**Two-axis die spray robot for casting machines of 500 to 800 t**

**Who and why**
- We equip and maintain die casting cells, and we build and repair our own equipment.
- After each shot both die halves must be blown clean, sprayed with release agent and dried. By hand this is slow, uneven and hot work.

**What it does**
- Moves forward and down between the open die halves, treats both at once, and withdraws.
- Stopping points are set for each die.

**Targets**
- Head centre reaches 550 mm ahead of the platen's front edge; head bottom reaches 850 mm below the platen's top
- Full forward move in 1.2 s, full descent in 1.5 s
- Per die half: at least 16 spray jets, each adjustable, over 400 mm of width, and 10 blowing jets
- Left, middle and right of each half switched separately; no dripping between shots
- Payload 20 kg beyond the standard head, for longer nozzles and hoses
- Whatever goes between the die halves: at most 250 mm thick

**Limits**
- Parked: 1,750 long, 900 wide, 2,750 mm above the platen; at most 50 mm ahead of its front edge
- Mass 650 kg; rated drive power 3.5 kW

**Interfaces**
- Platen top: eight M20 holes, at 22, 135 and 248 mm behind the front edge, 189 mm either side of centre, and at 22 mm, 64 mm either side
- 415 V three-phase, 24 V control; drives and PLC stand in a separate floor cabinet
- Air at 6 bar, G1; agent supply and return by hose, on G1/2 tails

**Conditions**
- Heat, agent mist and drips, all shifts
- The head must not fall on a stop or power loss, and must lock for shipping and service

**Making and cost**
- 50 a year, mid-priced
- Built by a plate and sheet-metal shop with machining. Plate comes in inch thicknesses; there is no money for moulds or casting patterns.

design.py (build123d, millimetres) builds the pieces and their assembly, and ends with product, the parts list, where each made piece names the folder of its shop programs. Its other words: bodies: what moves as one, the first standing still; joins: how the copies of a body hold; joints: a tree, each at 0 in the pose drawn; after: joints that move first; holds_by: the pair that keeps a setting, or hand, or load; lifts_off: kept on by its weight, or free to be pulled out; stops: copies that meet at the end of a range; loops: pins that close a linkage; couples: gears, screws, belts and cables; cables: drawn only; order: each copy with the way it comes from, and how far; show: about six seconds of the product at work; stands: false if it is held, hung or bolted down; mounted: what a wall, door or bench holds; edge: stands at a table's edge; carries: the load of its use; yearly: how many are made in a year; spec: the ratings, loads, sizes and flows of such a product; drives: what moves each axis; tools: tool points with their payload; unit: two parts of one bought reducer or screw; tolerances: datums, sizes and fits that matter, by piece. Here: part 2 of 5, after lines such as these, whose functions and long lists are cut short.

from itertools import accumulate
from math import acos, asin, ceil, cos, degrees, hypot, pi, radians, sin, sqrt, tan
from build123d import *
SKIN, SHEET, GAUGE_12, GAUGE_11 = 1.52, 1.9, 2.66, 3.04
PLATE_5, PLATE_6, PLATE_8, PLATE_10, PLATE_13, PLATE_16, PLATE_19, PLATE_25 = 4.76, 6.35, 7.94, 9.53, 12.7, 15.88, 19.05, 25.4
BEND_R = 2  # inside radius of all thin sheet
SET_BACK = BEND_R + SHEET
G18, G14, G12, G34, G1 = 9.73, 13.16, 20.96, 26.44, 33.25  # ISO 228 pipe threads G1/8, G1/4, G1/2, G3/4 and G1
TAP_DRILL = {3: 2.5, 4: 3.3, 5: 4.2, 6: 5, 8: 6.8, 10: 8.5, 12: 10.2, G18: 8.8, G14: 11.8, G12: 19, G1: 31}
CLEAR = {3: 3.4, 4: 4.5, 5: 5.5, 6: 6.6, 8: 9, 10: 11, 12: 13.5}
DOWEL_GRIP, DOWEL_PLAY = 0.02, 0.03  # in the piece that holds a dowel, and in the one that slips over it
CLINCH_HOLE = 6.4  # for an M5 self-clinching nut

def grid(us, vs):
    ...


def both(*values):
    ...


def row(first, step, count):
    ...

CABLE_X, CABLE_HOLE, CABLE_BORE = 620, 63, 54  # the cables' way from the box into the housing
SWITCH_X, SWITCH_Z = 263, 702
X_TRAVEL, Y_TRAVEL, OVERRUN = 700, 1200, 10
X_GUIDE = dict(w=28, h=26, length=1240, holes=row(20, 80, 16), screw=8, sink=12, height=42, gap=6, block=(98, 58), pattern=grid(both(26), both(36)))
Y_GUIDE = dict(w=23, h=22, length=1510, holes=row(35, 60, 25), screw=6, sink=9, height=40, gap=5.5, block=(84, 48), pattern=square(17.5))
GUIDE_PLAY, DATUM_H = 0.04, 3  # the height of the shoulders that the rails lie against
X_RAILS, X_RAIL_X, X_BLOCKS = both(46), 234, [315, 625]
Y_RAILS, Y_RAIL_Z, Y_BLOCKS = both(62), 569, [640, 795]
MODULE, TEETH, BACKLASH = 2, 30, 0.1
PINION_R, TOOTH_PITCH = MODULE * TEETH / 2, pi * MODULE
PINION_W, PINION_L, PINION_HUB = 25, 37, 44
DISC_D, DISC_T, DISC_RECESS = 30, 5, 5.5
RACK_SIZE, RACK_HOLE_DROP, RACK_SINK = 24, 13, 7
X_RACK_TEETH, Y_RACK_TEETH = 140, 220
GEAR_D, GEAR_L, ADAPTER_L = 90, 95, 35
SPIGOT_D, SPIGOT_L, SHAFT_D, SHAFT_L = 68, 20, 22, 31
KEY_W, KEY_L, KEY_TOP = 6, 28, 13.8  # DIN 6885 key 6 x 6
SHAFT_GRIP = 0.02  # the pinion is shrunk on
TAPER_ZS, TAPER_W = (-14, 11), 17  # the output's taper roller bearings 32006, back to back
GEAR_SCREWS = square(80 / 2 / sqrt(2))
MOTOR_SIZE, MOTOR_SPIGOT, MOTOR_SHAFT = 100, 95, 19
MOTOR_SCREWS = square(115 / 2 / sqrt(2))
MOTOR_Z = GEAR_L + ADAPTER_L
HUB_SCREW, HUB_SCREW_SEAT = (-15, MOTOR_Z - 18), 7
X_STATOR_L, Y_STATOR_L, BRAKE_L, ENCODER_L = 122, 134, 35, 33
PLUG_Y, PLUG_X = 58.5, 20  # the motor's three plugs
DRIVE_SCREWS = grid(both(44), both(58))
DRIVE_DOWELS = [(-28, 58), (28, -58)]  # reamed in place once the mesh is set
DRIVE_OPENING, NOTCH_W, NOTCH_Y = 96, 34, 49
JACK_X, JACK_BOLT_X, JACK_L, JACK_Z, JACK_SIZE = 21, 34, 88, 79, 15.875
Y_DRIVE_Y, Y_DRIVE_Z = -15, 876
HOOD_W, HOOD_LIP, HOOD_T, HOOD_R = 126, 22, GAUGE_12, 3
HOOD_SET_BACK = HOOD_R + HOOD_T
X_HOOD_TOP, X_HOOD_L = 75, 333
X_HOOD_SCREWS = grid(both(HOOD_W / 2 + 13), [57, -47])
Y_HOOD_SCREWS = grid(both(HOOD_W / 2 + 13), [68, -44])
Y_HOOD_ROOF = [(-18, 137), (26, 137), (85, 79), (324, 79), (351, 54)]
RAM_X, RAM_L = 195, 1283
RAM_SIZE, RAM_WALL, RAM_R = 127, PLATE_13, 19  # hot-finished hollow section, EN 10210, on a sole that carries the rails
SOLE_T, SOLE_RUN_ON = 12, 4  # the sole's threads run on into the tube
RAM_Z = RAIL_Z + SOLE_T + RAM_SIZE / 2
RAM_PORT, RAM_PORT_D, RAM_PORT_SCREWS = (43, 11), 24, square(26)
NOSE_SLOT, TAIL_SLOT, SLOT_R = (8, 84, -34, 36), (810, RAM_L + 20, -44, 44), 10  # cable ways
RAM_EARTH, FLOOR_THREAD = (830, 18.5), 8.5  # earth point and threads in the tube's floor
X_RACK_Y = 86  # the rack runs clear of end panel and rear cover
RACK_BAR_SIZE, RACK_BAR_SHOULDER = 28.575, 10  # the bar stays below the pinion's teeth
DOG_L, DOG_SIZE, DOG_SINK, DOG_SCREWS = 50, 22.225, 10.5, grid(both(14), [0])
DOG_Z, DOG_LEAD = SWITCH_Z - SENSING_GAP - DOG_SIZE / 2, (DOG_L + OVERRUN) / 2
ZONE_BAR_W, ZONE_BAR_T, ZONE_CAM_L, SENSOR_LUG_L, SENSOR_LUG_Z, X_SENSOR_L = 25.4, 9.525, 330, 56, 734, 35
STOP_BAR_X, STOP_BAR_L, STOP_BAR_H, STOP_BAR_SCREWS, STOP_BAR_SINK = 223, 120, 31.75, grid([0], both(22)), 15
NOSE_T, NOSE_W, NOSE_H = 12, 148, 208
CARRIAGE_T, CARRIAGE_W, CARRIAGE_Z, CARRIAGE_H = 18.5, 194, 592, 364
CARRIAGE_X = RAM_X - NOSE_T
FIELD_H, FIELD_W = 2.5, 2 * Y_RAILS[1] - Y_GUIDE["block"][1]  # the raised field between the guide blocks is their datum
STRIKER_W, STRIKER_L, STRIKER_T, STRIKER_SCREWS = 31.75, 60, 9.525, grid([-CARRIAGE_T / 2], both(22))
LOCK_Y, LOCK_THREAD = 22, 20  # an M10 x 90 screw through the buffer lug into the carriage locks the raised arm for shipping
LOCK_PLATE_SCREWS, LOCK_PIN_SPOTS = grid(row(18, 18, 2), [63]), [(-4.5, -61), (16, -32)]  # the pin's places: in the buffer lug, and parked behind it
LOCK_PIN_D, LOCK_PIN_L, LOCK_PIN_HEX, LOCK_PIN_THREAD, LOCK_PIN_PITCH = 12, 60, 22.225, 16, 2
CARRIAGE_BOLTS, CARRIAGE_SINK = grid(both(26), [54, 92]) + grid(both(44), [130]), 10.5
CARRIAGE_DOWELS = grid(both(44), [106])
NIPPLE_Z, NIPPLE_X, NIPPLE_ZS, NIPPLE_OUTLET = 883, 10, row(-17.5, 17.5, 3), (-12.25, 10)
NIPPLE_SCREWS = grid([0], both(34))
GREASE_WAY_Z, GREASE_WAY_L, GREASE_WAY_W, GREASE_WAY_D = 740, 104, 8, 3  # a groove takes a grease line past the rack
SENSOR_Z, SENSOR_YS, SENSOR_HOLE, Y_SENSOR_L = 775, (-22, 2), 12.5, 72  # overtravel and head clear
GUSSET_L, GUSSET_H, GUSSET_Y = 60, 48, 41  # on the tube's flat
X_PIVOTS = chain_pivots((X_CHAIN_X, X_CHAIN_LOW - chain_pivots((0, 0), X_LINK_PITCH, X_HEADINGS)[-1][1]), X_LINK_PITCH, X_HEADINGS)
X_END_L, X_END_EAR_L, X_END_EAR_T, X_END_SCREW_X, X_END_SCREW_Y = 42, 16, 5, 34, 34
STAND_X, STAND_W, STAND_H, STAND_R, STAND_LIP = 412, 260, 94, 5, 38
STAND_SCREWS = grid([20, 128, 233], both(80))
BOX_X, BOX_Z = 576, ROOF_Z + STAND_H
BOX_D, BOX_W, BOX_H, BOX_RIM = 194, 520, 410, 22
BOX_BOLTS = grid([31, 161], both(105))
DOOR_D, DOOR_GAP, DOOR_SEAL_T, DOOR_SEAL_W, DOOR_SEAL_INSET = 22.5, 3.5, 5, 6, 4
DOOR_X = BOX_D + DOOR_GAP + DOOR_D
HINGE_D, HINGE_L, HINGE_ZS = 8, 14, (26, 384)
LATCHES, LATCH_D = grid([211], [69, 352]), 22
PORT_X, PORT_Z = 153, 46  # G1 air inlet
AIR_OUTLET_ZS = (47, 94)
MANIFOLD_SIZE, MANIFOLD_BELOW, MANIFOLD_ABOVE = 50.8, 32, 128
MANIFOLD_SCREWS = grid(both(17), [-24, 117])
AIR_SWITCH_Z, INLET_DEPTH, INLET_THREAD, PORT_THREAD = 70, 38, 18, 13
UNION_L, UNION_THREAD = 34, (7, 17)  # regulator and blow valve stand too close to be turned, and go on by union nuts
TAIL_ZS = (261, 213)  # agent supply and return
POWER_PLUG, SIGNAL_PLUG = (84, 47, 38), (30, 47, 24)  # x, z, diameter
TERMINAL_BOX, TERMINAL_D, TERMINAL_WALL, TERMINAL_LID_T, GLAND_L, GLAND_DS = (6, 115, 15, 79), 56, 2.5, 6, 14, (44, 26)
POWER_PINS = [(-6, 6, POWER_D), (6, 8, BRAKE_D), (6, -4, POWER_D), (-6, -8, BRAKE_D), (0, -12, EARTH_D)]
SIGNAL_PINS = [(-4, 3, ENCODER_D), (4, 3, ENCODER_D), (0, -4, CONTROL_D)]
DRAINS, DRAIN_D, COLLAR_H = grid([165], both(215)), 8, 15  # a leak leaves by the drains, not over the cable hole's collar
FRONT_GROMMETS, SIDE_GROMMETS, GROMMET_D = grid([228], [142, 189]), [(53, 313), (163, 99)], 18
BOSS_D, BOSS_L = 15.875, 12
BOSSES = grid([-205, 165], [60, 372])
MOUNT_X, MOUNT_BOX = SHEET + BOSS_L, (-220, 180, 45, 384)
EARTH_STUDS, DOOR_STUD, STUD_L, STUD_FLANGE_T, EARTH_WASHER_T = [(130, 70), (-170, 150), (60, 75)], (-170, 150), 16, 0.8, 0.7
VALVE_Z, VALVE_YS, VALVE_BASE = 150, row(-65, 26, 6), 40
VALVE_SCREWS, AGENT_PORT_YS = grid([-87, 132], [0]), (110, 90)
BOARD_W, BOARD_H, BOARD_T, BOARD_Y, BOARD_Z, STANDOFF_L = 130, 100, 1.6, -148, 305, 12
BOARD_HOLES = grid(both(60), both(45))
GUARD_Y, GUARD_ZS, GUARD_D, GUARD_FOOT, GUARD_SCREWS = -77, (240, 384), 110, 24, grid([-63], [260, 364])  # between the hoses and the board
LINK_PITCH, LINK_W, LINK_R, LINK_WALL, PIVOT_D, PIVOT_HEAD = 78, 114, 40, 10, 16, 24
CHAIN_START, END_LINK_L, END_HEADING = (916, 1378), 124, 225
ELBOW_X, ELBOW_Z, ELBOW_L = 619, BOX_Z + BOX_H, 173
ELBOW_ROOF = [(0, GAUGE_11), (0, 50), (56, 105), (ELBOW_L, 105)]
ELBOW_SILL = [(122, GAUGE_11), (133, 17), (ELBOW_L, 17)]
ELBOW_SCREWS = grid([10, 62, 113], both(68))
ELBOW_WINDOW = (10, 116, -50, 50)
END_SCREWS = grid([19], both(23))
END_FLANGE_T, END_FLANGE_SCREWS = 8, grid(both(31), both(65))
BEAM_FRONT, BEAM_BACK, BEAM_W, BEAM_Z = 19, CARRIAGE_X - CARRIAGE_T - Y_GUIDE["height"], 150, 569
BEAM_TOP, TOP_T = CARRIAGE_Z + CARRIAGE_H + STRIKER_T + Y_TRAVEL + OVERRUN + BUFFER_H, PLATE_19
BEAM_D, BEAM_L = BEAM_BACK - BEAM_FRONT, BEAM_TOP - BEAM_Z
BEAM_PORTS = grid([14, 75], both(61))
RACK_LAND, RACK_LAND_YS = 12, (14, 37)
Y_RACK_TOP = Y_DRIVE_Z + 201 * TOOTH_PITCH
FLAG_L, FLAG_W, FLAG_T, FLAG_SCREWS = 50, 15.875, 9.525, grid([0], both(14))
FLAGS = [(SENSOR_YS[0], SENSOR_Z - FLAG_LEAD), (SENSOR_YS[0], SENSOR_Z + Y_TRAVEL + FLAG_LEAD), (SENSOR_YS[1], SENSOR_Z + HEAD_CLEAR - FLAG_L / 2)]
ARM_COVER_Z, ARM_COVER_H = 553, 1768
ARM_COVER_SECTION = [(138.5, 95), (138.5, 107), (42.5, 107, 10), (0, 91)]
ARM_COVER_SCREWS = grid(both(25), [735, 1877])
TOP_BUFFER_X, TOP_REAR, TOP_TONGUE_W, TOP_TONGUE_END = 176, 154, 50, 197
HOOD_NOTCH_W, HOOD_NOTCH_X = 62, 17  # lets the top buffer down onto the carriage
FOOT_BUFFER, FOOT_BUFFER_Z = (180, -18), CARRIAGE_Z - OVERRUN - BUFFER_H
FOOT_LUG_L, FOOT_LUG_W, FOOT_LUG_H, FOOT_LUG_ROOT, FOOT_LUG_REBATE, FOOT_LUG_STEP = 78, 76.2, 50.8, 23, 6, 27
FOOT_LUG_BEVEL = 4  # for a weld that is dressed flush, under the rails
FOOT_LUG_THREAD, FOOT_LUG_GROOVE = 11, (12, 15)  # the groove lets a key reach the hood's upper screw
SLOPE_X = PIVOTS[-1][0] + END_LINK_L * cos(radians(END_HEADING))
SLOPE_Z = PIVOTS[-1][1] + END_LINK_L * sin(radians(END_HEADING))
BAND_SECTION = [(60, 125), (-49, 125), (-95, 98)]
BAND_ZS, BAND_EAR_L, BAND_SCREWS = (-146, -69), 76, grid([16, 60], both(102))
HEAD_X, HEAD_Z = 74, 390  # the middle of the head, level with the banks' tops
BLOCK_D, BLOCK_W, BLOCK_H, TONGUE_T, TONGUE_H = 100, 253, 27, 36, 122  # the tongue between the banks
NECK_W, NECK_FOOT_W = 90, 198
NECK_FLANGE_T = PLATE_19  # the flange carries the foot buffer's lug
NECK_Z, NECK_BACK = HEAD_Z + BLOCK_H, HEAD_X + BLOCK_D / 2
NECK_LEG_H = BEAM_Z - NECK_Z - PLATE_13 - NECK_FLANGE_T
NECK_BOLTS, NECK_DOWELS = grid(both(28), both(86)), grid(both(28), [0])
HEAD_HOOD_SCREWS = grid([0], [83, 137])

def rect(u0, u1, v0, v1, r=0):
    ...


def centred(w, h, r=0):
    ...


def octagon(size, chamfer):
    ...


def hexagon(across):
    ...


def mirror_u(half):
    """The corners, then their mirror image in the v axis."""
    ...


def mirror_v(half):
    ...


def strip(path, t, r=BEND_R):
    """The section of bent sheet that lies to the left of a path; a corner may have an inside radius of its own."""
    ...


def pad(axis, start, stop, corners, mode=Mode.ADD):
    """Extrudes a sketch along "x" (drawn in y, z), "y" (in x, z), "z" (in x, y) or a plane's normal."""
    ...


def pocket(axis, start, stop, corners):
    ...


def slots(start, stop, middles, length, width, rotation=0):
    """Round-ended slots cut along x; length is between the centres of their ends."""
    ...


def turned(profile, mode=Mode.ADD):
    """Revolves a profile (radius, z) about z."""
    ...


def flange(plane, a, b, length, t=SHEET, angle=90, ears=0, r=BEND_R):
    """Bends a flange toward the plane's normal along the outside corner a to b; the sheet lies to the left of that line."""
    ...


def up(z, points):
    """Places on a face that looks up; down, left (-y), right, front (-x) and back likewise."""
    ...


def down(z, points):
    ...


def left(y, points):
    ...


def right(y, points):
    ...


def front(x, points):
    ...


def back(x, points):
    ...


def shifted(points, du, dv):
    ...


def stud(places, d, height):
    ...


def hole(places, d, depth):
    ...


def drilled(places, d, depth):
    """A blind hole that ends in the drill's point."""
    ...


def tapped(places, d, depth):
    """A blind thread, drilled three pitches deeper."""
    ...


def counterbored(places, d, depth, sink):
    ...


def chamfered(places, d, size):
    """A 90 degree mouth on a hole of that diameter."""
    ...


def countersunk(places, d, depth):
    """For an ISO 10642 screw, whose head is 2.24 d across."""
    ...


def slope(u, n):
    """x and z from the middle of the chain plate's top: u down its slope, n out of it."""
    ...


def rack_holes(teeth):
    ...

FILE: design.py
def make_pinion():
    """Involute spur pinion; its hub bears on the gearhead's shaft shoulder at z = 0."""
    base, tip, root = PINION_R * cos(radians(20)), PINION_R + MODULE, PINION_R - 1.25 * MODULE
    involute = lambda r: tan(acos(min(base / r, 1))) - acos(min(base / r, 1))
    half = lambda r: (TOOTH_PITCH / 2 - BACKLASH) / 2 / PINION_R + involute(PINION_R) - involute(r)
    polar = lambda r, a: (r * cos(a), r * sin(a))
    with BuildPart() as p:
        with BuildSketch(Plane.XY.offset(-PINION_L)):
            with BuildLine():
                for a in row(0, 2 * pi / TEETH, TEETH):
                    for s in (-1, 1):
                        Line(polar(root, a + s * half(root)), polar(base, a + s * half(base)))
                        Spline(*[polar(r, a + s * half(r)) for r in row(base, (tip - base) / 4, 5)])
                    ThreePointArc(polar(tip, a - half(tip)), polar(tip, a), polar(tip, a + half(tip)))
                    ThreePointArc(polar(root, a + half(root)), polar(root, a + pi / TEETH), polar(root, a + 2 * pi / TEETH - half(root)))
            make_face()
        extrude(amount=PINION_W, dir=(0, 0, 1))
        hub, shoulder = PINION_HUB / 2, PINION_W - PINION_L
        turned([(0, shoulder - 1), (hub + 2, shoulder - 1), (hub + 2, shoulder), (hub, shoulder, 1.2), (hub, 0), (0, 0)])
        hole(up(0, [(0, 0)]), SHAFT_D, PINION_L)
        chamfered(up(0, [(0, 0)]), SHAFT_D, 0.8)
        hole(down(-PINION_L, [(0, 0)]), DISC_D + 2, DISC_RECESS)
        pocket("z", -PINION_L, 0, rect(0, KEY_TOP, -KEY_W / 2, KEY_W / 2))
    return p.part


def make_end_disc():
    with BuildPart() as p:
        stud(up(0, [(0, 0)]), DISC_D, DISC_T)
        countersunk(up(DISC_T, [(0, 0)]), 6, DISC_T)
    return p.part


def key_outline(play=0):
    middle = -SPIGOT_L - SHAFT_L / 2
    return rect(-KEY_W / 2 + play, KEY_W / 2 - play, middle - KEY_L / 2 + play, middle + KEY_L / 2 - play, 2.9)


def make_key():
    with BuildPart() as p:
        pad("x", SHAFT_D / 2 - 3.5, SHAFT_D / 2 + 2.5, key_outline(0.01))
    return p.part


def make_gearhead_case():
    with BuildPart() as p:
        turned([(0, -SPIGOT_L + 1), (SPIGOT_D / 2 - 1, -SPIGOT_L + 1), (SPIGOT_D / 2 - 0.01, -SPIGOT_L + 2), (SPIGOT_D / 2 - 0.01, 0), (GEAR_D / 2, 0), (GEAR_D / 2, GEAR_L), (0, GEAR_L)])
        pad("z", GEAR_L, MOTOR_Z, octagon(MOTOR_SIZE, 4))
        turned([(0, -SPIGOT_L), (15.1, -SPIGOT_L), (15.1, -14), (27.5, -14), (27.5, 28), (35, 28), (35, 76), (27.5, 76), (27.5, MOTOR_Z - 4), (MOTOR_SPIGOT / 2, MOTOR_Z - 4), (MOTOR_SPIGOT / 2, MOTOR_Z), (0, MOTOR_Z)], Mode.SUBTRACT)
        hole(down(0, GEAR_SCREWS), 6, 12)
        hole(up(MOTOR_Z, MOTOR_SCREWS), 8, 18)
        hole(right(MOTOR_SIZE / 2, [HUB_SCREW]), 12, MOTOR_SIZE / 2)
    return p.part


def make_gearhead_output():
    tip, r, collar = -SPIGOT_L - SHAFT_L, (SHAFT_D + SHAFT_GRIP) / 2, (TAPER_ZS[0] + TAPER_W, TAPER_ZS[1])
    with BuildPart() as p:
        turned([(0, tip), (r - 1, tip), (r, tip + 1), (r, -SPIGOT_L), (14.98, -SPIGOT_L), (14.98, collar[0]), (18, collar[0]), (18, collar[1]), (14.98, collar[1]), (14.98, 28), (18, 28),
                (18, 30), (34, 30), (34, 74), (11, 74), (11, 48), (0, 48)])
        pocket("x", SHAFT_D / 2 - 3.5, SHAFT_D, key_outline())
        hole(down(tip, [(0, 0)]), 6, 16)
    return p.part


def make_gearhead_input():
    """The input shaft, with the slit and keyed hub that clamps the motor's shaft."""
    with BuildPart() as p:
        turned([(0, 49), (10.5, 49), (10.5, 75), (14.98, 75), (14.98, 90), (22, 90), (22, MOTOR_Z - 8), (0, MOTOR_Z - 8)])
        hole(up(MOTOR_Z - 8, [(0, 0)]), MOTOR_SHAFT, 32)
        pocket("z", MOTOR_Z - 40, MOTOR_Z - 8, rect(0, 12.3, -3, 3))
        pocket("z", MOTOR_Z - 40, MOTOR_Z - 8, rect(-22, 0, -0.75, 0.75))
        counterbored(right(22, [HUB_SCREW]), 6, 22, 22 - HUB_SCREW_SEAT)
        hole(right(0, [HUB_SCREW]), 6, 22)
    return p.part


def make_bearing(bore, outside, width):
    with BuildPart() as p:
        a, b = bore / 2 + (outside - bore) / 8, outside / 2 - (outside - bore) / 8
        turned([(bore / 2, 0), (a, 0), (a, 0.5), (b, 0.5), (b, 0), (outside / 2, 0), (outside / 2, width), (b, width), (b, width - 0.5), (a, width - 0.5), (a, width), (bore / 2, width)])
    return p.part


def make_motor_stator(length):
    with BuildPart() as p:
        pad("z", 0, 10, octagon(MOTOR_SIZE, 4))
        pad("z", 10, length, octagon(MOTOR_SIZE, 28))
        stud(down(0, [(0, 0)]), MOTOR_SPIGOT - 0.03, 3)
        pad("z", length - 45, length - 15, rect(-11, 11, MOTOR_SIZE / 2, PLUG_Y + 10, 3))
        turned([(0, -3), (10.1, -3), (10.1, 4), (21, 4), (21, 16), (28, 16), (28, length - 16), (21, length - 16), (21, length - 4), (10.1, length - 4), (10.1, length), (0, length)], Mode.SUBTRACT)
        hole(up(10, MOTOR_SCREWS), CLEAR[8], 10)
    return p.part


def make_motor_rotor(length):
    r, end = MOTOR_SHAFT / 2 - 0.01, length + BRAKE_L
    with BuildPart() as p:
        turned([(0, -38), (r - 1, -38), (r, -37), (r, -4), (9.98, -4), (9.98, 16), (13, 16), (13, 22), (27.5, 22), (27.5, length - 22), (13, length - 22), (13, length - 16), (9.98, length - 16),
                (9.98, length + 8), (34, length + 8), (34, length + 13), (9.98, length + 13), (9.98, end - 2), (5, end - 2), (5, end + 12), (20, end + 12), (20, end + 14), (0, end + 14)])
        pad("x", 0, 12, rect(-2.99, 2.99, -35, -10, 2.9))
    return p.part


def make_motor_brake():
    with BuildPart() as p:
        pad("z", 0, BRAKE_L, octagon(MOTOR_SIZE, 28))
        pad("z", 6, BRAKE_L - 6, rect(-PLUG_X - 7, -PLUG_X + 7, 40, PLUG_Y + 7, 3))
        hole(up(BRAKE_L, [(0, 0)]), 22, BRAKE_L)
        hole(up(13.2, [(0, 0)]), 70, 5.4)
    return p.part


def make_motor_encoder():
    with BuildPart() as p:
        turned([(6, 0), (42, 0), (42, ENCODER_L, 5), (0, ENCODER_L), (0, 15), (22, 15), (22, 11), (6, 11)])
        pad("z", 2, 20, rect(PLUG_X - 8, PLUG_X + 8, 30, PLUG_Y + 8, 3))
    return p.part


def make_side_hood():
    """Keeps drips off the X motor. The origin is on the wall, on the motor's axis."""
    half, top = HOOD_W / 2, X_HOOD_TOP
    with BuildPart() as p:
        pad("y", HOOD_SET_BACK, X_HOOD_L - 3, strip(mirror_u([(half, top - 9), (half, top)]), HOOD_T, HOOD_R))
        pocket("z", top - HOOD_T, top, rect(-JACK_L / 2 - 2, JACK_L / 2 + 2, -10, JACK_SIZE + 10, 2))
        flange(Plane((0, 0, top), x_dir=(-1, 0, 0), z_dir=(0, 0, -1)), (half - HOOD_SET_BACK, X_HOOD_L), (HOOD_SET_BACK - half, X_HOOD_L), 37, HOOD_T, 42, HOOD_R - 0.5, HOOD_R)
        for s in (-1, 1):
            pad("x", s * (half - HOOD_T), s * half, [(HOOD_SET_BACK, top - 7), (X_HOOD_L + 5, top - 7), (X_HOOD_L + 27, top - 25), (85, 11, 15), (28, -57, 5), (HOOD_SET_BACK, -57)])
            skirt = Plane((s * (half - HOOD_T), 0, 0), x_dir=(0, 1, 0), z_dir=(s, 0, 0))
            flange(skirt, *[(0, s * z) for z in (top - 11, -57)[::s]], HOOD_LIP + HOOD_T, HOOD_T, r=HOOD_R)
        hole(right(HOOD_T, X_HOOD_SCREWS), CLEAR[5], HOOD_T)
    return p.part


def make_hood_cheek(s=1):
    """A side of the Y motor's hood. The origin is on the carriage's back, on the motor's axis."""
    half = HOOD_W / 2
    with BuildPart() as p:
        pad("y", half - HOOD_T, half, [(HOOD_SET_BACK, -62), (22, -62), (88, 14, 15), *Y_HOOD_ROOF[::-1], (Y_HOOD_ROOF[0][0], 100), (HOOD_SET_BACK, 96)])
        flange(Plane((0, half - HOOD_T, 0), x_dir=(1, 0, 0), z_dir=(0, 1, 0)), (0, 62), (0, -78), HOOD_LIP + HOOD_T - 3, HOOD_T, r=HOOD_R)
        hole(back(HOOD_T, [c for c in Y_HOOD_SCREWS if c[0] > 0]), CLEAR[5], HOOD_T)
        if s < 0:
            mirror(about=Plane.XZ, mode=Mode.REPLACE)
    return p.part


def make_hood_cheek_left():
    return make_hood_cheek(-1)


def make_hood_roof():
    nose, top = Y_HOOD_ROOF[0]
    with BuildPart() as p:
        pad("y", HOOD_T - HOOD_W / 2, HOOD_W / 2 - HOOD_T, strip(Y_HOOD_ROOF[::-1], HOOD_T, HOOD_R))
        pocket("z", top - HOOD_T, top, rect(nose - 10, HOOD_NOTCH_X, -Y_DRIVE_Y - HOOD_NOTCH_W / 2, HOOD_NOTCH_W / 2 - Y_DRIVE_Y, 6))
    return p.part


# ================================================================ ram and carriage
X_DOGS = [SWITCH_X - RAM_X - DOG_LEAD, SWITCH_X - RAM_X + X_TRAVEL + DOG_LEAD]  # overtravel trips halfway to each buffer
SOLE_SCREWS = shifted(grid(X_GUIDE["holes"], X_RAILS), X_RAIL_X - RAM_X, 0) + shifted(STOP_BAR_SCREWS, STOP_BAR_X - RAM_X, 0)
RIB_W = 2 * X_RAILS[1] - X_GUIDE["w"]
FLOOR_SCREWS = grid([X_PIVOTS[-1][0] - X_END_SCREW_X - RAM_X], both(X_END_SCREW_Y))


def make_ram_tube():
    half = RAM_SIZE / 2
    with BuildPart() as p:
        pad("x", 0, RAM_L, centred(RAM_SIZE, RAM_SIZE, RAM_R))
        pocket("x", 0, RAM_L, centred(RAM_SIZE - 2 * RAM_WALL, RAM_SIZE - 2 * RAM_WALL, RAM_R - RAM_WALL))
        for slot in (NOSE_SLOT, TAIL_SLOT):
            pocket("z", half - RAM_WALL, half, rect(*slot, SLOT_R))
        tapped(down(-half, SOLE_SCREWS), 8, SOLE_RUN_ON)
        hole(right(half, [c for x in X_DOGS for c in shifted(DOG_SCREWS, x, DOG_Z - RAM_Z)]), 5, RAM_WALL)
        hole(right(half, shifted(LOCK_PLATE_SCREWS, 0, CARRIAGE_Z - RAM_Z)), 8, RAM_WALL)
        tapped(up(RAM_WALL - half, FLOOR_SCREWS + [RAM_EARTH]), 5, FLOOR_THREAD)
        hole(left(-half, [RAM_PORT]), RAM_PORT_D, RAM_WALL)  # a spare port, with four tapped holes round it
        hole(left(-half, shifted(RAM_PORT_SCREWS, *RAM_PORT)), 10, RAM_WALL)
    return p.part


def make_ram_sole():
    """Welded under the tube; both rails lie against its rib. The origin is level with their seats."""
    with BuildPart() as p:
        pad("x", 0, RAM_L, mirror_u([(RIB_W / 2, -DATUM_H), (RIB_W / 2, 0), (RAM_SIZE / 2, 0), (RAM_SIZE / 2, SOLE_T)]))
        hole(up(SOLE_T, SOLE_SCREWS), 8, SOLE_T + DATUM_H)
    return p.part


def make_rack_bar():
    """The origin is where the rack's pitch line starts, on the rack's seat."""
    inner, shoulder, length = RAM_SIZE / 2 - X_RACK_Y, MODULE - RACK_SIZE, round(X_RACK_TEETH * TOOTH_PITCH)
    low, outer = shoulder - RACK_BAR_SHOULDER, inner + RACK_BAR_SIZE
    with BuildPart() as p:
        pad("x", 0, length, [(inner, low), (outer, low), (outer, shoulder), (0, shoulder), (0, low + RACK_BAR_SIZE), (inner, low + RACK_BAR_SIZE)])
        tapped(right(0, grid(rack_holes(X_RACK_TEETH), [-RACK_HOLE_DROP])), 6, 15)
    return p.part


def make_zone_cam():
    with BuildPart() as p:
        pad("x", 0, ZONE_CAM_L, rect(-ZONE_BAR_W, 0, 0, ZONE_BAR_T))
    return p.part


def make_nose_flange():
    with BuildPart() as p:
        pad("x", 0, NOSE_T, rect(-NOSE_W / 2, NOSE_W / 2, 0, NOSE_H, 3))
        hole(back(NOSE_T, CARRIAGE_BOLTS), 10, NOSE_T)
        hole(back(NOSE_T, CARRIAGE_DOWELS), 8 - DOWEL_GRIP, NOSE_T)
        hole(back(NOSE_T, SENSOR_SEATS), SENSOR_HOLE, NOSE_T)
    return p.part


def make_nose_gusset():
    with BuildPart() as p:
        pad("y", -PLATE_10 / 2, PLATE_10 / 2, [(0, 0), (GUSSET_L, 0), (GUSSET_L, 16), (8, GUSSET_H), (0, GUSSET_H)])
    return p.part


Y_BLOCK_SCREWS = [(y + v, z - CARRIAGE_Z + u) for z, y in grid(Y_BLOCKS, Y_RAILS) for u, v in Y_GUIDE["pattern"]]
Y_BLOCK_SINK, Y_BLOCK_THREAD = 9, 8
SENSOR_SEATS = grid(SENSOR_YS, [SENSOR_Z - CARRIAGE_Z])


def make_carriage():
    drive, through = (Y_DRIVE_Y, Y_DRIVE_Z - CARRIAGE_Z), CARRIAGE_T + FIELD_H
    with BuildPart() as p:
        pad("x", -CARRIAGE_T, 0, rect(-CARRIAGE_W / 2, CARRIAGE_W / 2, 0, CARRIAGE_H, 3))
        pad("x", -through, 0, rect(-FIELD_W / 2, FIELD_W / 2, 0, CARRIAGE_H))
        hole(back(0, [drive]), DRIVE_OPENING, through)
        hole(back(0, shifted(DRIVE_SCREWS, *drive)), 8, through)
        hole(back(0, shifted(DRIVE_DOWELS, *drive)), 8 - DOWEL_GRIP, through)
        hole(back(0, shifted(Y_HOOD_SCREWS, *drive)), 5, through)
        counterbored(front(-through, CARRIAGE_BOLTS), 10, through, CARRIAGE_SINK + FIELD_H)
        tapped(left(-CARRIAGE_W / 2, shifted(NIPPLE_SCREWS, -CARRIAGE_T / 2, NIPPLE_Z - CARRIAGE_Z)), 5, 10)
        hole(back(0, CARRIAGE_DOWELS), 8 + DOWEL_PLAY, through)
        hole(back(0, SENSOR_SEATS), 12, through)  # M12 x 1
        slots(-through, GREASE_WAY_D - CARRIAGE_T, [(0, GREASE_WAY_Z - CARRIAGE_Z)], GREASE_WAY_L, GREASE_WAY_W)
        tapped(up(CARRIAGE_H, STRIKER_SCREWS), 5, 12)
        tapped(down(0, [(-CARRIAGE_T / 2, LOCK_Y)]), 10, LOCK_THREAD)
        counterbored(back(0, Y_BLOCK_SCREWS), 6, CARRIAGE_T, Y_BLOCK_SINK)
    return p.part


def make_striker_plate():
    """The top buffer lands on it. The origin is on the carriage's upper rear edge."""
    edge = -CARRIAGE_T - FIELD_H
    with BuildPart() as p:
        pad("y", -STRIKER_L / 2, STRIKER_L / 2, rect(edge, edge + STRIKER_W, 0, STRIKER_T))
        countersunk(up(STRIKER_T, STRIKER_SCREWS), 5, STRIKER_T)
    return p.part


def make_nipple_block():
    """Three grease nipples with their outlet elbows; z points away from the carriage's edge."""
    nipples, (x, z) = grid([NIPPLE_X], NIPPLE_ZS), NIPPLE_OUTLET
    with BuildPart() as p:
        pad("z", 0, 14, rect(-8, 16, -42, 42, 2))
        for v in NIPPLE_ZS:
            pad("z", z, 14, rect(x - 3, -8, v - 4, v + 4))
        stud(up(14, nipples), 9, 3)
        stud(up(17, nipples), 6.5, 5)
        counterbored(up(14, NIPPLE_SCREWS), 5, 14, 5.5)
    return p.part


def make_stop_bar():
    """Shields the rails' front ends."""
    with BuildPart() as p:
        pad("y", -STOP_BAR_L / 2, STOP_BAR_L / 2, rect(-PLATE_19 / 2, PLATE_19 / 2, -STOP_BAR_H, 0))
        counterbored(down(-STOP_BAR_H, STOP_BAR_SCREWS), 8, STOP_BAR_H, STOP_BAR_SINK)
    return p.part


def make_switch_dog():
    with BuildPart() as p:
        pad("x", -DOG_L / 2, DOG_L / 2, rect(0, DOG_SIZE, -DOG_SIZE / 2, DOG_SIZE / 2))
        counterbored(right(DOG_SIZE, DOG_SCREWS), 5, DOG_SIZE, DOG_SINK)
    return p.part


def make_lock_plate():
    """Lies on the ram's side and reaches down beside the buffer lug; clear of the nose flange's weld."""
    with BuildPart() as p:
        pad("y", 0, PLATE_13, [(-19, -77), (31, -77), (31, -7), (46, 28), (46, 76), (8, 76), (8, -4, 5), (-19, -4)])
        hole(right(PLATE_13, LOCK_PLATE_SCREWS), CLEAR[8], PLATE_13)
        hole(right(PLATE_13, LOCK_PIN_SPOTS), LOCK_PIN_THREAD, PLATE_13)
    return p.part


def make_lock_pin():
    """Its head bears on the lock plate at z = 0."""
    r, thread = LOCK_PIN_D / 2, LOCK_PIN_THREAD / 2
    with BuildPart() as p:
        pad("z", 0, 14, hexagon(LOCK_PIN_HEX))
        turned([(0, -LOCK_PIN_L), (r - 1, -LOCK_PIN_L), (r, 1 - LOCK_PIN_L), (r, -12), (thread - 1, -12), (thread, -11), (thread, -3), (thread - 1.4, -3), (thread - 1.4, 0), (0, 0)])
    return p.part


def make_proximity_sensor(length):
    with BuildPart() as p:
        turned([(0, 0), (5, 0), (6, 1), (6, length - 4), (4, length - 4), (4, length), (0, length)])
    return p.part


# ================================================================ stand and valve box: the box's origin is the middle of its lower front edge
def make_box_stand():
    half, box = STAND_W / 2, BOX_X - STAND_X
    with BuildPart() as p:
        pad("x", 0, 347, strip(mirror_u([(STAND_LIP - half, STAND_H), (-half, STAND_H), (-half, 0)]), PLATE_5, STAND_R))
        pad("y", -half, half, [(0, 0), (251, 0), (251, 13), (296, 13), (347, 68), (347, STAND_H), (box + 8, STAND_H), (box + 8, 79), (53, 79), (0, 24)], Mode.INTERSECT)
        hole(up(PLATE_5, STAND_SCREWS), CLEAR[8], PLATE_5)
        hole(up(PLATE_5, [(CABLE_X - STAND_X, 0)]), CABLE_HOLE, PLATE_5)
        hole(up(STAND_H, shifted(BOX_BOLTS, box, 0)), CLEAR[8], PLATE_5)
    return p.part


def make_box_shell():
    half = BOX_W / 2
    with BuildPart() as p:
        pad("z", SHEET, BOX_H - SHEET, strip(mirror_v([(BOX_D - SHEET, half), (0, half)]), SHEET))
        hole(right(half, [(PORT_X, PORT_Z)]), 35, SHEET)
        hole(right(half, [(PORT_X, PORT_Z + z) for z in AIR_OUTLET_ZS]), 18, SHEET)
        hole(right(half, shifted(MANIFOLD_SCREWS, PORT_X, PORT_Z)), CLEAR[5], SHEET)
        hole(right(half, grid([PORT_X], TAIL_ZS)), 21.5, SHEET)
        for x, z, d in (POWER_PLUG, SIGNAL_PLUG):
            hole(right(half, [(x, z)]), d + 0.5, SHEET)
        hole(left(-half, SIDE_GROMMETS) + front(0, FRONT_GROMMETS), GROMMET_D, SHEET)
    return p.part


BOX_PLAN = mirror_v([(BOX_D - SHEET, BOX_W / 2), (0, BOX_W / 2, SET_BACK)])


def make_box_floor():
    with BuildPart() as p:
        pad("z", 0, SHEET, BOX_PLAN)
        hole(up(SHEET, BOX_BOLTS), CLEAR[8], SHEET)
        hole(up(SHEET, [(CABLE_X - BOX_X, 0)]), CABLE_HOLE, SHEET)
        hole(up(SHEET, DRAINS), DRAIN_D, SHEET)
    return p.part


def make_box_roof():
    x = ELBOW_X - BOX_X
    with BuildPart() as p:
        pad("z", -SHEET, 0, BOX_PLAN)
        pocket("z", -SHEET, 0, rect(ELBOW_WINDOW[0] + x, ELBOW_WINDOW[1] + x, *ELBOW_WINDOW[2:], 8))
        hole(up(0, shifted(ELBOW_SCREWS, x, 0)), CLINCH_HOLE, SHEET)
    return p.part


def make_door_frame():
    with BuildPart() as p:
        pad("x", -SHEET, 0, centred(BOX_W, BOX_H))
        pocket("x", -SHEET, 0, centred(BOX_W - 2 * BOX_RIM, BOX_H - 2 * BOX_RIM, 5))
    return p.part


def make_door_seal():
    """Soft closed-cell foam, ASTM D1056 grade 2A0."""
    w, h = BOX_W - 2 * DOOR_SEAL_INSET, BOX_H - 2 * DOOR_SEAL_INSET
    with BuildPart() as p:
        pad("x", 0, DOOR_SEAL_T, centred(w, h, 3))
        pocket("x", 0, DOOR_SEAL_T, centred(w - 2 * DOOR_SEAL_W, h - 2 * DOOR_SEAL_W, 3))
    return p.part


def make_door():
    face, a, b = Plane((0, 0, 0), x_dir=(0, -1, 0), z_dir=(-1, 0, 0)), BOX_W / 2, BOX_H / 2
    with BuildPart() as p:
        pad("x", -SHEET, 0, centred(BOX_W - 2 * SET_BACK, BOX_H - 2 * SET_BACK))
        for s in (-1, 1):
            flange(face, (s * a, s * (SET_BACK - b)), (s * a, s * (b - SET_BACK)), DOOR_D - SHEET, ears=BEND_R - 0.5)
            flange(face, (s * (a - SET_BACK), s * b), (s * (SET_BACK - a), s * b), DOOR_D - SHEET, ears=BEND_R - 0.5)
        hole(back(0, shifted(LATCHES, 0, -b)), LATCH_D + 0.5, SHEET)
    return p.part


def make_hinge_pin_leaf():
    with BuildPart() as p:
        stud(down(0, [(0, 0)]), HINGE_D, HINGE_L)
        pad("z", -HINGE_L, 0, rect(-13, 0, 0, HINGE_D / 2))
        turned([(0, 0), (2.45, 0), (2.45, 9.5), (2, 10), (0, 10)])
    return p.part


def make_hinge_eye_leaf():
    with BuildPart() as p:
        stud(up(0, [(0, 0)]), HINGE_D - 0.2, HINGE_L)
        pad("z", 0, HINGE_L, [(0, 0), (17, 0), (17, HINGE_D / 2), (5, HINGE_D / 2)])
        hole(down(0, [(0, 0)]), 5, 11)
    return p.part


LATCH_L = DOOR_X - BOX_D + SHEET


def make_latch_housing():
    with BuildPart() as p:
        turned([(6, -20), (LATCH_D / 2, -20), (LATCH_D / 2, 0), (14, 0), (14, 3), (12.5, 4.5), (8, 4.5), (8, -2), (6, -2)])
    return p.part


def make_latch_spindle():
    with BuildPart() as p:
        turned([(0, -LATCH_L), (7.5, -LATCH_L), (7.5, -20.1), (5.95, -20.1), (5.95, -1.9), (7.9, -1.9), (7.9, 4), (0, 4)])
        pad("z", -LATCH_L - 2.8, -LATCH_L, centred(8, 8))
        pocket("z", 1.5, 4, centred(2, 12))
        hole(down(-LATCH_L - 2.8, [(0, 0)]), 5, 10)
    return p.part


def make_latch_cam():
    with BuildPart() as p:
        pad("z", -3, 0, rect(-9, 36, -9, 9, 6))
        for s in (-1, 1):  # ramps draw the door onto its seal
            pocket("x", 12, 36, [(s * 9, 0), (s * 3, 0), (s * 9, -2)])
        pocket("z", -3, 0, centred(8.1, 8.1))
    return p.part


def make_panel_boss():
    with BuildPart() as p:
        stud(up(0, [(0, 0)]), BOSS_D, BOSS_L)
        hole(up(BOSS_L, [(0, 0)]), 6, BOSS_L)
    return p.part


BOARD_SEATS = shifted(BOARD_HOLES, BOARD_Y, BOARD_Z)
PANEL_NUTS = shifted(VALVE_SCREWS, 0, VALVE_Z) + GUARD_SCREWS


def make_mounting_panel():
    with BuildPart() as p:
        pad("x", 0, GAUGE_12, rect(*MOUNT_BOX, 5))
        hole(back(GAUGE_12, BOSSES), CLEAR[6], GAUGE_12)
        hole(back(GAUGE_12, PANEL_NUTS), CLINCH_HOLE, GAUGE_12)
        hole(back(GAUGE_12, BOARD_SEATS), 4.2, GAUGE_12)
        hole(back(GAUGE_12, EARTH_STUDS), 6, GAUGE_12)
    return p.part


def make_splash_guard():
    with BuildPart() as p:
        pad("z", *GUARD_ZS, strip([(0, GUARD_Y + GUARD_FOOT), (0, GUARD_Y), (GUARD_D, GUARD_Y)], SKIN))
        hole(back(SKIN, GUARD_SCREWS), CLEAR[5], SKIN)
    return p.part


def make_valve_board():
    with BuildPart() as p:
        pad("z", 0, BOARD_T, centred(BOARD_W, BOARD_H))
        hole(up(BOARD_T, BOARD_HOLES), 3.2, BOARD_T)
    return p.part


def make_air_manifold():
    """The origin is the mouth of the G1 inlet, against the box's wall."""
    half, outlets = MANIFOLD_SIZE / 2, grid([0], AIR_OUTLET_ZS)
    with BuildPart() as p:
        pad("z", -MANIFOLD_BELOW, MANIFOLD_ABOVE, rect(-half, half, -MANIFOLD_SIZE, 0))
        drilled(up(MANIFOLD_ABOVE, [(0, -half)]), TAP_DRILL[G12], MANIFOLD_ABOVE)
        hole(right(0, [(0, 0)]), TAP_DRILL[G1], INLET_DEPTH)
        hole(right(0, [(0, 0)]), G1, INLET_THREAD)
        for places, d in ((right(0, outlets), G14), (left(-MANIFOLD_SIZE, outlets), G12), (front(-half, [(-half, AIR_SWITCH_Z)]), G14), (up(MANIFOLD_ABOVE, [(0, -half)]), G12)):
            drilled(places, TAP_DRILL[d], half)
            hole(places, d, PORT_THREAD)
        tapped(right(0, MANIFOLD_SCREWS), 5, 12)
    return p.part


def make_pipe_plug(d):
    with BuildPart() as p:
        stud(down(0, [(0, 0)]), d, 10)
        pocket("z", -6, 0, hexagon(round(d / 2.1)))
    return p.part


def make_union_nipple():
    """z runs with the flow, from the manifold's face."""
    with BuildPart() as p:
        pad("z", 0, UNION_THREAD[0], hexagon(27))
        stud(down(0, [(0, 0)]), G12, 11)
        stud(up(UNION_THREAD[0], [(0, 0)]), G34, UNION_THREAD[1] - UNION_THREAD[0])
        hole(up(UNION_L, [(0, 0)]), 13, UNION_L + 11)
    return p.part


def make_union_socket():
    """With the captive nut that draws it onto the nipple's seal; the nut turns by itself"""
    start, seal = UNION_THREAD[0] + 1.5, UNION_THREAD[1]
    with BuildPart() as p:
        pad("z", start, seal + 4, hexagon(30))
        pad("z", seal + 4, UNION_L, hexagon(26))
        hole(up(UNION_L, [(0, 0)]), 13, UNION_L)
        hole(up(UNION_L, [(0, 0)]), G12, PORT_THREAD)
        hole(down(start, [(0, 0)]), G34, seal - start)
    return p.part

def make_air_valve():
    """z runs with the flow, from the shoulder of its G1/2 inlet."""
    with BuildPart() as p:
        pad("z", 0, 60, centred(40, 40, 5))
        stud(down(0, [(0, 0)]), G12, 11)
        stud(up(60, [(0, 0)]), 26, 25)
        pad("x", -68, -20, rect(-16, 16, 13, 47, 4))
        hole(up(85, [(0, 0)]), 13, 96)
    return p.part


def make_regulator():
    with BuildPart() as p:
        pad("z", 0, 55, centred(50, 50, 6))
        stud(down(0, [(0, 0)]), G12, 11)
        stud(left(-25, [(0, 27.5)]), 38, 48)
        stud(back(25, [(0, 27.5)]), 40, 8)
        hole(up(55, [(0, 0)]), 13, 66)
        hole(up(55, [(0, 0)]), G12, 13)
    return p.part


def make_pressure_switch():
    with BuildPart() as p:
        pad("z", 0, 10, hexagon(24))
        turned([(0, -10), (G14 / 2, -10), (G14 / 2, 10), (14, 10), (14, 48, 3), (5, 48), (5, 54), (0, 54)])
    return p.part


def make_hose_tail():
    with BuildPart() as p:
        pad("z", 0, 10, hexagon(26))
        turned([(0, -22), (G12 / 2, -22), (G12 / 2, 10), (9.5, 10), (9.5, 48), (7.5, 52), (7.5, 63), (0, 63)])
        hole(up(63, [(0, 0)]), 10, 85)
    return p.part


def make_strainer():
    with BuildPart() as p:
        pad("z", 0, 56, hexagon(27))
        stud(up(56, [(0, 0)]), 20, 18)
        stud([Location((0, 0, 22), (-50, 0, 0))], 24, 52)
        hole(up(74, [(0, 0)]), 10, 74)
        hole(down(0, [(0, 0)]), G12, 13)
    return p.part


def make_return_valve():
    """Holds the agent's pressure against the open return; z runs from the hose tail."""
    with BuildPart() as p:
        pad("z", 0, 56, hexagon(27))
        stud(up(56, [(0, 0)]), 20, 18)
        stud(right(0, [(0, 32)]), 26, 40)
        stud(right(40, [(0, 32)]), 10, 12)
        hole(up(74, [(0, 0)]), 10, 74)
        hole(down(0, [(0, 0)]), G12, 13)
    return p.part


def make_valve_base():
    """Six stations with push-in outlets on top; the origin is on the panel, between the middle two."""
    half = VALVE_BASE / 2
    with BuildPart() as p:
        pad("x", 0, VALVE_BASE, rect(VALVE_SCREWS[0][0] - 8, VALVE_SCREWS[1][0] + 8, -half, half))
        stud(up(half, grid([half], VALVE_YS)), 14, 18)
        stud(back(VALVE_BASE, grid(AGENT_PORT_YS, [0])), 19, 20)
        hole(back(VALVE_BASE, VALVE_SCREWS), CLEAR[5], VALVE_BASE)
        hole(up(half, [(half, AGENT_PORT_YS[0])]), G14, 12)
    return p.part


def make_agent_valve():
    with BuildPart() as p:
        stud(up(0, [(0, 0)]), 19, 12)
        pad("z", 12, 46, centred(22, 30, 3))
        pad("z", 18, 40, rect(-10, 10, 15, 36, 3))
        stud(up(46, [(0, 0)]), 12, 6)
    return p.part


def make_receptacle(d):
    with BuildPart() as p:
        turned([(0, -36), (d / 2 - 3, -36), (d / 2 - 3, -14), (d / 2, -14), (d / 2, 0), (d / 2 + 2, 0), (d / 2 + 2, 2), (d / 2 - 2, 2), (d / 2 - 2, -10), (0, -10)])
        pad("z", -10, 0, rect(-1, 1, d / 2 - 4, d / 2 - 1))
    return p.part


def make_terminal_box():
    """The receptacles' nuts clamp it to the wall."""
    x0, x1, z0, z1 = TERMINAL_BOX
    with BuildPart() as p:
        pad("z", 0, TERMINAL_D, rect(x0, x1, z0, z1, 5))
        pocket("z", TERMINAL_WALL, TERMINAL_D, rect(x0 + TERMINAL_WALL, x1 - TERMINAL_WALL, z0 + TERMINAL_WALL, z1 - TERMINAL_WALL, 5 - TERMINAL_WALL))
        for x, z, d in (POWER_PLUG, SIGNAL_PLUG):
            hole(up(TERMINAL_WALL, [(x, z)]), d + 0.5, TERMINAL_WALL)
    return p.part


def make_terminal_lid():
    """With two glands, which seal round each cable. Its gasket and captive screws are left out"""
    top = TERMINAL_LID_T + GLAND_L
    with BuildPart() as p:
        pad("z", 0, TERMINAL_LID_T, rect(*TERMINAL_BOX, 5))
        for (x, z, _), gland, pins in zip((POWER_PLUG, SIGNAL_PLUG), GLAND_DS, (POWER_PINS, SIGNAL_PINS)):
            stud(up(TERMINAL_LID_T, [(x, z)]), gland, GLAND_L)
            for u, v, d in pins:
                hole(up(top, [(x + u, z - v)]), d, top)
    return p.part


def make_grommet():
    r = GROMMET_D / 2
    with BuildPart() as p:
        turned([(0, -1), (r - 2, -1), (r - 2, -SHEET - 1.5), (r + 1, -SHEET - 1.5), (r + 1, -SHEET), (r, -SHEET), (r, 0), (r + 1, 0), (r + 1, 1), (0, 1)])
    return p.part


def make_cable_grommet(t, collar):
    r, bore = CABLE_HOLE / 2, CABLE_BORE / 2
    with BuildPart() as p:
        turned([(bore, -t - 3, 2), (r + 0.5, -t - 3), (r + 2, -t), (r, -t), (r, 0), (r + 3.5, 0), (r + 3.5, collar, 2), (bore, collar, 2)])
    return p.part


# ================================================================ chain elbow and cable chain
def make_elbow_base():
    with BuildPart() as p:
        pad("z", 0, GAUGE_11, rect(-4, ELBOW_SILL[0][0] + 6, -75, 75, 3))
        pocket("z", 0, GAUGE_11, rect(*ELBOW_WINDOW, 8))
        hole(up(GAUGE_11, ELBOW_SCREWS), CLEAR[5], GAUGE_11)
    return p.part


def make_elbow_cheek():
    axis = CHAIN_START[1] - ELBOW_Z
    with BuildPart() as p:
        pad("y", -GAUGE_11 / 2, GAUGE_11 / 2, [*ELBOW_ROOF, (ELBOW_L, axis + 36), (ELBOW_L + 30, axis + 36, 3), (ELBOW_L + 30, axis - 36, 3), (ELBOW_L, axis - 36), *ELBOW_SILL[::-1]])
        hole(right(GAUGE_11 / 2, shifted(END_SCREWS, ELBOW_L, axis)), CLEAR[6], GAUGE_11)
    return p.part


def make_elbow_roof():
    with BuildPart() as p:
        pad("y", -LINK_W / 2, LINK_W / 2, strip(ELBOW_ROOF[::-1], GAUGE_11, 3))
    return p.part


def make_elbow_sill():
    with BuildPart() as p:
        pad("y", -LINK_W / 2, LINK_W / 2, strip(ELBOW_SILL, GAUGE_11, 3))
    return p.part


LINK_IN, LINK_LAP = LINK_W / 2 - LINK_WALL, LINK_W / 2 - LINK_WALL / 2
LINK_OUTER, LINK_INNER = -39.5, 38.2  # its edges on the outside and the inside of the bend


def link_sides(length):
    for s in (-1, 1):
        pad("y", s * LINK_IN, s * LINK_W / 2, rect(0, length, LINK_OUTER, LINK_INNER))


def link_laps(forks, tongues):
    """Outer laps round the pivots at forks, inner laps round those at tongues, and room for the neighbours' laps."""
    both_sides = lambda y, xs: right(y, grid(xs, [0])) + left(-y, grid(xs, [0]))
    stud(both_sides(LINK_LAP + 0.1, forks) + both_sides(LINK_IN, tongues), 2 * LINK_R, LINK_WALL / 2 - 0.1)
    hole(both_sides(LINK_LAP + 0.1, forks) + both_sides(LINK_W / 2, tongues), 2 * LINK_R + 0.8, LINK_WALL / 2 + 0.1)
    for x in forks:
        hole(both_sides(LINK_W / 2, [x]), PIVOT_D, LINK_WALL)
        hole(both_sides(LINK_W / 2, [x]), PIVOT_HEAD, 1.5)
    for x in tongues:  # the lids' curved ends slide under the next link's lids
        hole(both_sides(LINK_W / 2, [x]), PIVOT_D + 0.2, LINK_WALL)
        pad("y", -LINK_IN, LINK_IN, [(x - 16, -36), (x - 16, -30), (x + 9, -30, 30), (x + 19, -23), (x + 21, -25.5), (x + 10, -33, 33), (x - 9, -33), (x - 9, -36)])
        pad("y", -LINK_IN, LINK_IN, [(x - 20, 35), (x - 20, 27.5), (x + 14, 27.5), (x + 14, 30), (x - 15, 30), (x - 15, 35)])


def link_lids(start, stop):
    for low, high, gap in ((LINK_OUTER + 0.5, LINK_OUTER + 4.5, 6), (LINK_INNER - 4, LINK_INNER, 13)):
        pad("y", 0.3 - LINK_IN, LINK_IN - 0.3, rect(gap if start is None else start, stop - gap, low, high))


def make_chain_link():
    """Runs along x from pivot to pivot, and bends toward z."""
    with BuildPart() as p:
        link_sides(LINK_PITCH)
        link_laps([0], [LINK_PITCH])
        link_lids(None, LINK_PITCH)
    return p.part


def make_chain_pivot():
    with BuildPart() as p:
        turned([(0, 0.5), (PIVOT_HEAD / 2 - 0.5, 0.5), (PIVOT_HEAD / 2, 0), (PIVOT_HEAD / 2, -1.5), (PIVOT_D / 2, -1.5), (PIVOT_D / 2, -LINK_WALL + 0.2), (0, -LINK_WALL + 0.2)])
    return p.part


def make_chain_fixed_end():
    with BuildPart() as p:
        link_sides(END_LINK_L)
        link_laps([], [END_LINK_L])
        link_lids(0, END_LINK_L)
        hole(right(LINK_W / 2, END_SCREWS) + left(-LINK_W / 2, END_SCREWS), 6, LINK_WALL)
    return p.part


def make_chain_moving_end():
    with BuildPart() as p:
        link_sides(END_LINK_L)
        link_laps([0], [])
        link_lids(None, END_LINK_L + 6)
        pad("x", END_LINK_L - END_FLANGE_T, END_LINK_L, centred(146, 2 * LINK_R, 5))
        pocket("x", END_LINK_L - END_FLANGE_T, END_LINK_L, centred(2 * LINK_IN, 66))
        hole(back(END_LINK_L, [(y, u) for u, y in END_FLANGE_SCREWS]), CLEAR[6], END_FLANGE_T)
    return p.part


# ================================================================ arm: the beam's origin is the middle of its lower front edge
BEAM_DATUM_Y = Y_RAILS[1] - Y_GUIDE["w"] / 2  # the far rail lies against this shoulder
BEAM_OUTLINE = [(0, -BEAM_W / 2, 4), (BEAM_D, -BEAM_W / 2), (BEAM_D, RACK_LAND_YS[0]), (BEAM_D + RACK_LAND, RACK_LAND_YS[0]), (BEAM_D + RACK_LAND, RACK_LAND_YS[1]),
                (BEAM_D + DATUM_H, RACK_LAND_YS[1]), (BEAM_D + DATUM_H, BEAM_DATUM_Y), (BEAM_D, BEAM_DATUM_Y), (BEAM_D, BEAM_W / 2), (0, BEAM_W / 2, 4)]
BEAM_VOID = mirror_v([(10, -48, 4), (27, -48, 4), (27, -65, 4), (62, -65, 4), (62, -48, 4), (94, -48, 4)])
Y_RACK_SCREWS = [(Y_DRIVE_Y + PINION_R + RACK_HOLE_DROP, Y_RACK_TOP - s - BEAM_Z) for s in rack_holes(Y_RACK_TEETH)]
FLAG_SEATS = [c for y, z in FLAGS for c in shifted(FLAG_SCREWS, y, z - BEAM_Z)]


def make_beam():
    with BuildPart() as p:
        pad("z", 0, BEAM_L, BEAM_OUTLINE)
        pocket("z", 0, BEAM_L, BEAM_VOID)
        hole(up(BEAM_L, BEAM_PORTS), TAP_DRILL[10], BEAM_L)
        hole(up(BEAM_L, BEAM_PORTS) + down(0, BEAM_PORTS), 10, 26)
        tapped(back(BEAM_D, shifted(grid(Y_RAILS, Y_GUIDE["holes"]), 0, Y_RAIL_Z - BEAM_Z)), 6, 14)
        tapped(back(BEAM_D + RACK_LAND, Y_RACK_SCREWS), 6, 15)
        hole(back(BEAM_D, FLAG_SEATS), 5, 12)
        hole(front(0, shifted(ARM_COVER_SCREWS, 0, -BEAM_Z)), 5, 10)
    return p.part


def make_sensor_flag():
    with BuildPart() as p:
        pad("z", 0, FLAG_T, centred(FLAG_W, FLAG_L))
        countersunk(up(FLAG_T, FLAG_SCREWS), 5, FLAG_T)
    return p.part


def make_arm_cover():
    edge = SLOPE_X + SLOPE_Z - (PLATE_6 + 1) * sqrt(2) - (BEAM_FRONT - SKIN) - ARM_COVER_Z  # x + z along the sloping top edge
    depth = ARM_COVER_SECTION[0][0]
    with BuildPart() as p:
        pad("z", 0, ARM_COVER_H, strip(mirror_v(ARM_COVER_SECTION), SKIN))
        pocket("y", -BEAM_W, BEAM_W, [(edge - ARM_COVER_H, ARM_COVER_H), (depth - 6, edge - depth + 6), (depth - 6, edge - depth - 4), (depth, edge - depth - 4), (depth, ARM_COVER_H)])
        hole(front(0, shifted(ARM_COVER_SCREWS, 0, -ARM_COVER_Z)), CLEAR[5], SKIN)
    return p.part


HOSE_WINDOW = rect(20, 82, -47, 47, 8)


def make_top_plate():
    """Its tongue carries the top buffer, on the middle of the arm."""
    rear, end, tongue = TOP_REAR - BEAM_FRONT, TOP_TONGUE_END - BEAM_FRONT, TOP_TONGUE_W / 2
    with BuildPart() as p:
        pad("z", 0, TOP_T, mirror_v([(3, -86, 3), (rear, -86, 3), (rear, -tongue, 8), (end, -tongue, 5)]))
        pocket("z", 0, TOP_T, HOSE_WINDOW)
        hole(up(TOP_T, BEAM_PORTS), CLEAR[10], TOP_T)
        hole(up(TOP_T, [(TOP_BUFFER_X - BEAM_FRONT, 0)]), 8, TOP_T)
    return p.part


def make_top_cheek():
    """The origin is level with the middle of the chain plate's top."""
    low = BEAM_TOP + TOP_T - SLOPE_Z
    with BuildPart() as p:
        pad("y", -PLATE_10 / 2, PLATE_10 / 2, [(-45, low), (slope(66, -PLATE_6)[0], low), slope(66, -PLATE_6), slope(-40, -PLATE_6), (-45, 0)])
    return p.part


def make_chain_plate():
    with BuildPart() as p:
        pad("z", -PLATE_6, 0, mirror_v([(-44, -86, 3), (0, -86, 3), (0, -112, 3), (BAND_EAR_L, -112, 3)]))
        pocket("z", -PLATE_6, 0, centred(66, 2 * LINK_IN, 5))
        pocket("z", -PLATE_6, 0, rect(-24, 2, -68, 68, 3))  # lets a driver down to the top plate's rear screws
        hole(up(0, END_FLANGE_SCREWS), 6, PLATE_6)
        hole(up(0, BAND_SCREWS), 5, PLATE_6)
    return p.part


CHAIN_PLATE = Plane((0, 0, 0), x_dir=(1, 0, -1), z_dir=(1, 0, 1))


def make_top_band():
    """Hangs by its ears on the chain plate, whose middle is the origin."""
    half, nose, (low, high) = BAND_SECTION[0][1], BAND_SECTION[-1][0], BAND_ZS
    with BuildPart() as p:
        pad("z", low, 10, strip(mirror_v(BAND_SECTION), SKIN))
        pad("y", -half, half, [(nose, low), (10, low, 5), slope(BAND_EAR_L, -8), slope(BAND_EAR_L, -BEND_R), slope(0, -BEND_R), slope(0, -8), (-38, high, 5), (nose, high)], Mode.INTERSECT)
        for s in (-1, 1):
            ear = Plane((0, s * half, 0), x_dir=(1, 0, 0), z_dir=(0, -s, 0))
            flange(ear, *[(x, s * z) for x, z in (slope(BAND_EAR_L, SKIN), slope(0, SKIN))[::s]], 34, SKIN)
        hole([CHAIN_PLATE.location * c for c in up(SKIN, BAND_SCREWS)], CLEAR[5], SKIN)
    return p.part


def make_neck_flange():
    with BuildPart() as p:
        pad("z", -NECK_FLANGE_T, 0, rect(1, NECK_BACK - BEAM_FRONT, -BEAM_W / 2, BEAM_W / 2, 3))
        pocket("z", -NECK_FLANGE_T, 0, HOSE_WINDOW)
        hole(up(0, BEAM_PORTS), CLEAR[10], NECK_FLANGE_T)
    return p.part


def make_neck_leg():
    with BuildPart() as p:
        pad("x", -PLATE_10, 0, rect(-NECK_W / 2, NECK_W / 2, 0, NECK_LEG_H))
        hole(back(0, shifted(HEAD_HOOD_SCREWS, 0, -BLOCK_H - PLATE_13)), 5, PLATE_10)
    return p.part


def make_neck_foot():
    with BuildPart() as p:
        pad("z", 0, PLATE_13, centred(BLOCK_D, NECK_FOOT_W))
        pocket("z", 0, PLATE_13, centred(35, 88, 6))
        hole(up(PLATE_13, NECK_BOLTS), CLEAR[10], PLATE_13)
        hole(up(PLATE_13, shifted(BEAM_PORTS, BEAM_FRONT - HEAD_X, 0)), CLEAR[10], PLATE_13)  # for the driver, under the flange's screws
        hole(up(PLATE_13, NECK_DOWELS), 8 + DOWEL_PLAY, PLATE_13)
    return p.part


FOOT_LUG_HOLES = [(FOOT_BUFFER[0] - NECK_BACK, FOOT_BUFFER[1]), (CARRIAGE_X - CARRIAGE_T / 2 - NECK_BACK, LOCK_Y)]


def make_buffer_lug():
    """The origin is on the neck flange's upper rear edge; the root is welded to flange and leg."""
    seat, low, (width, depth) = FOOT_BUFFER_Z - BEAM_Z, -FOOT_LUG_H, FOOT_LUG_GROOVE
    with BuildPart() as p:
        pad("y", -FOOT_LUG_W / 2, FOOT_LUG_W / 2, [(0, -FOOT_LUG_BEVEL), (0, -FOOT_LUG_ROOT), (FOOT_LUG_REBATE, -FOOT_LUG_ROOT), (FOOT_LUG_REBATE, low), (FOOT_LUG_L, low),
                                                   (FOOT_LUG_L, seat), (FOOT_LUG_STEP, seat), (FOOT_LUG_STEP, 0), (FOOT_LUG_BEVEL, 0)])
        pocket("x", 0, FOOT_LUG_L, rect(-width / 2, width / 2, low, low + depth))
        tapped(up(seat, FOOT_LUG_HOLES[:1]), 8, FOOT_LUG_THREAD)
        hole(up(seat, FOOT_LUG_HOLES[1:]), CLEAR[10], seat - low)
        drilled(right(FOOT_LUG_W / 2, shifted(LOCK_PIN_SPOTS[:1], RAM_X - NECK_BACK, CARRIAGE_Z - BEAM_Z)), LOCK_PIN_D + 1, 26)
    return p.part


# ================================================================ head
def tongue_faces(points, inset=0):
    return front(inset - TONGUE_T / 2, points) + back(TONGUE_T / 2 - inset, points)
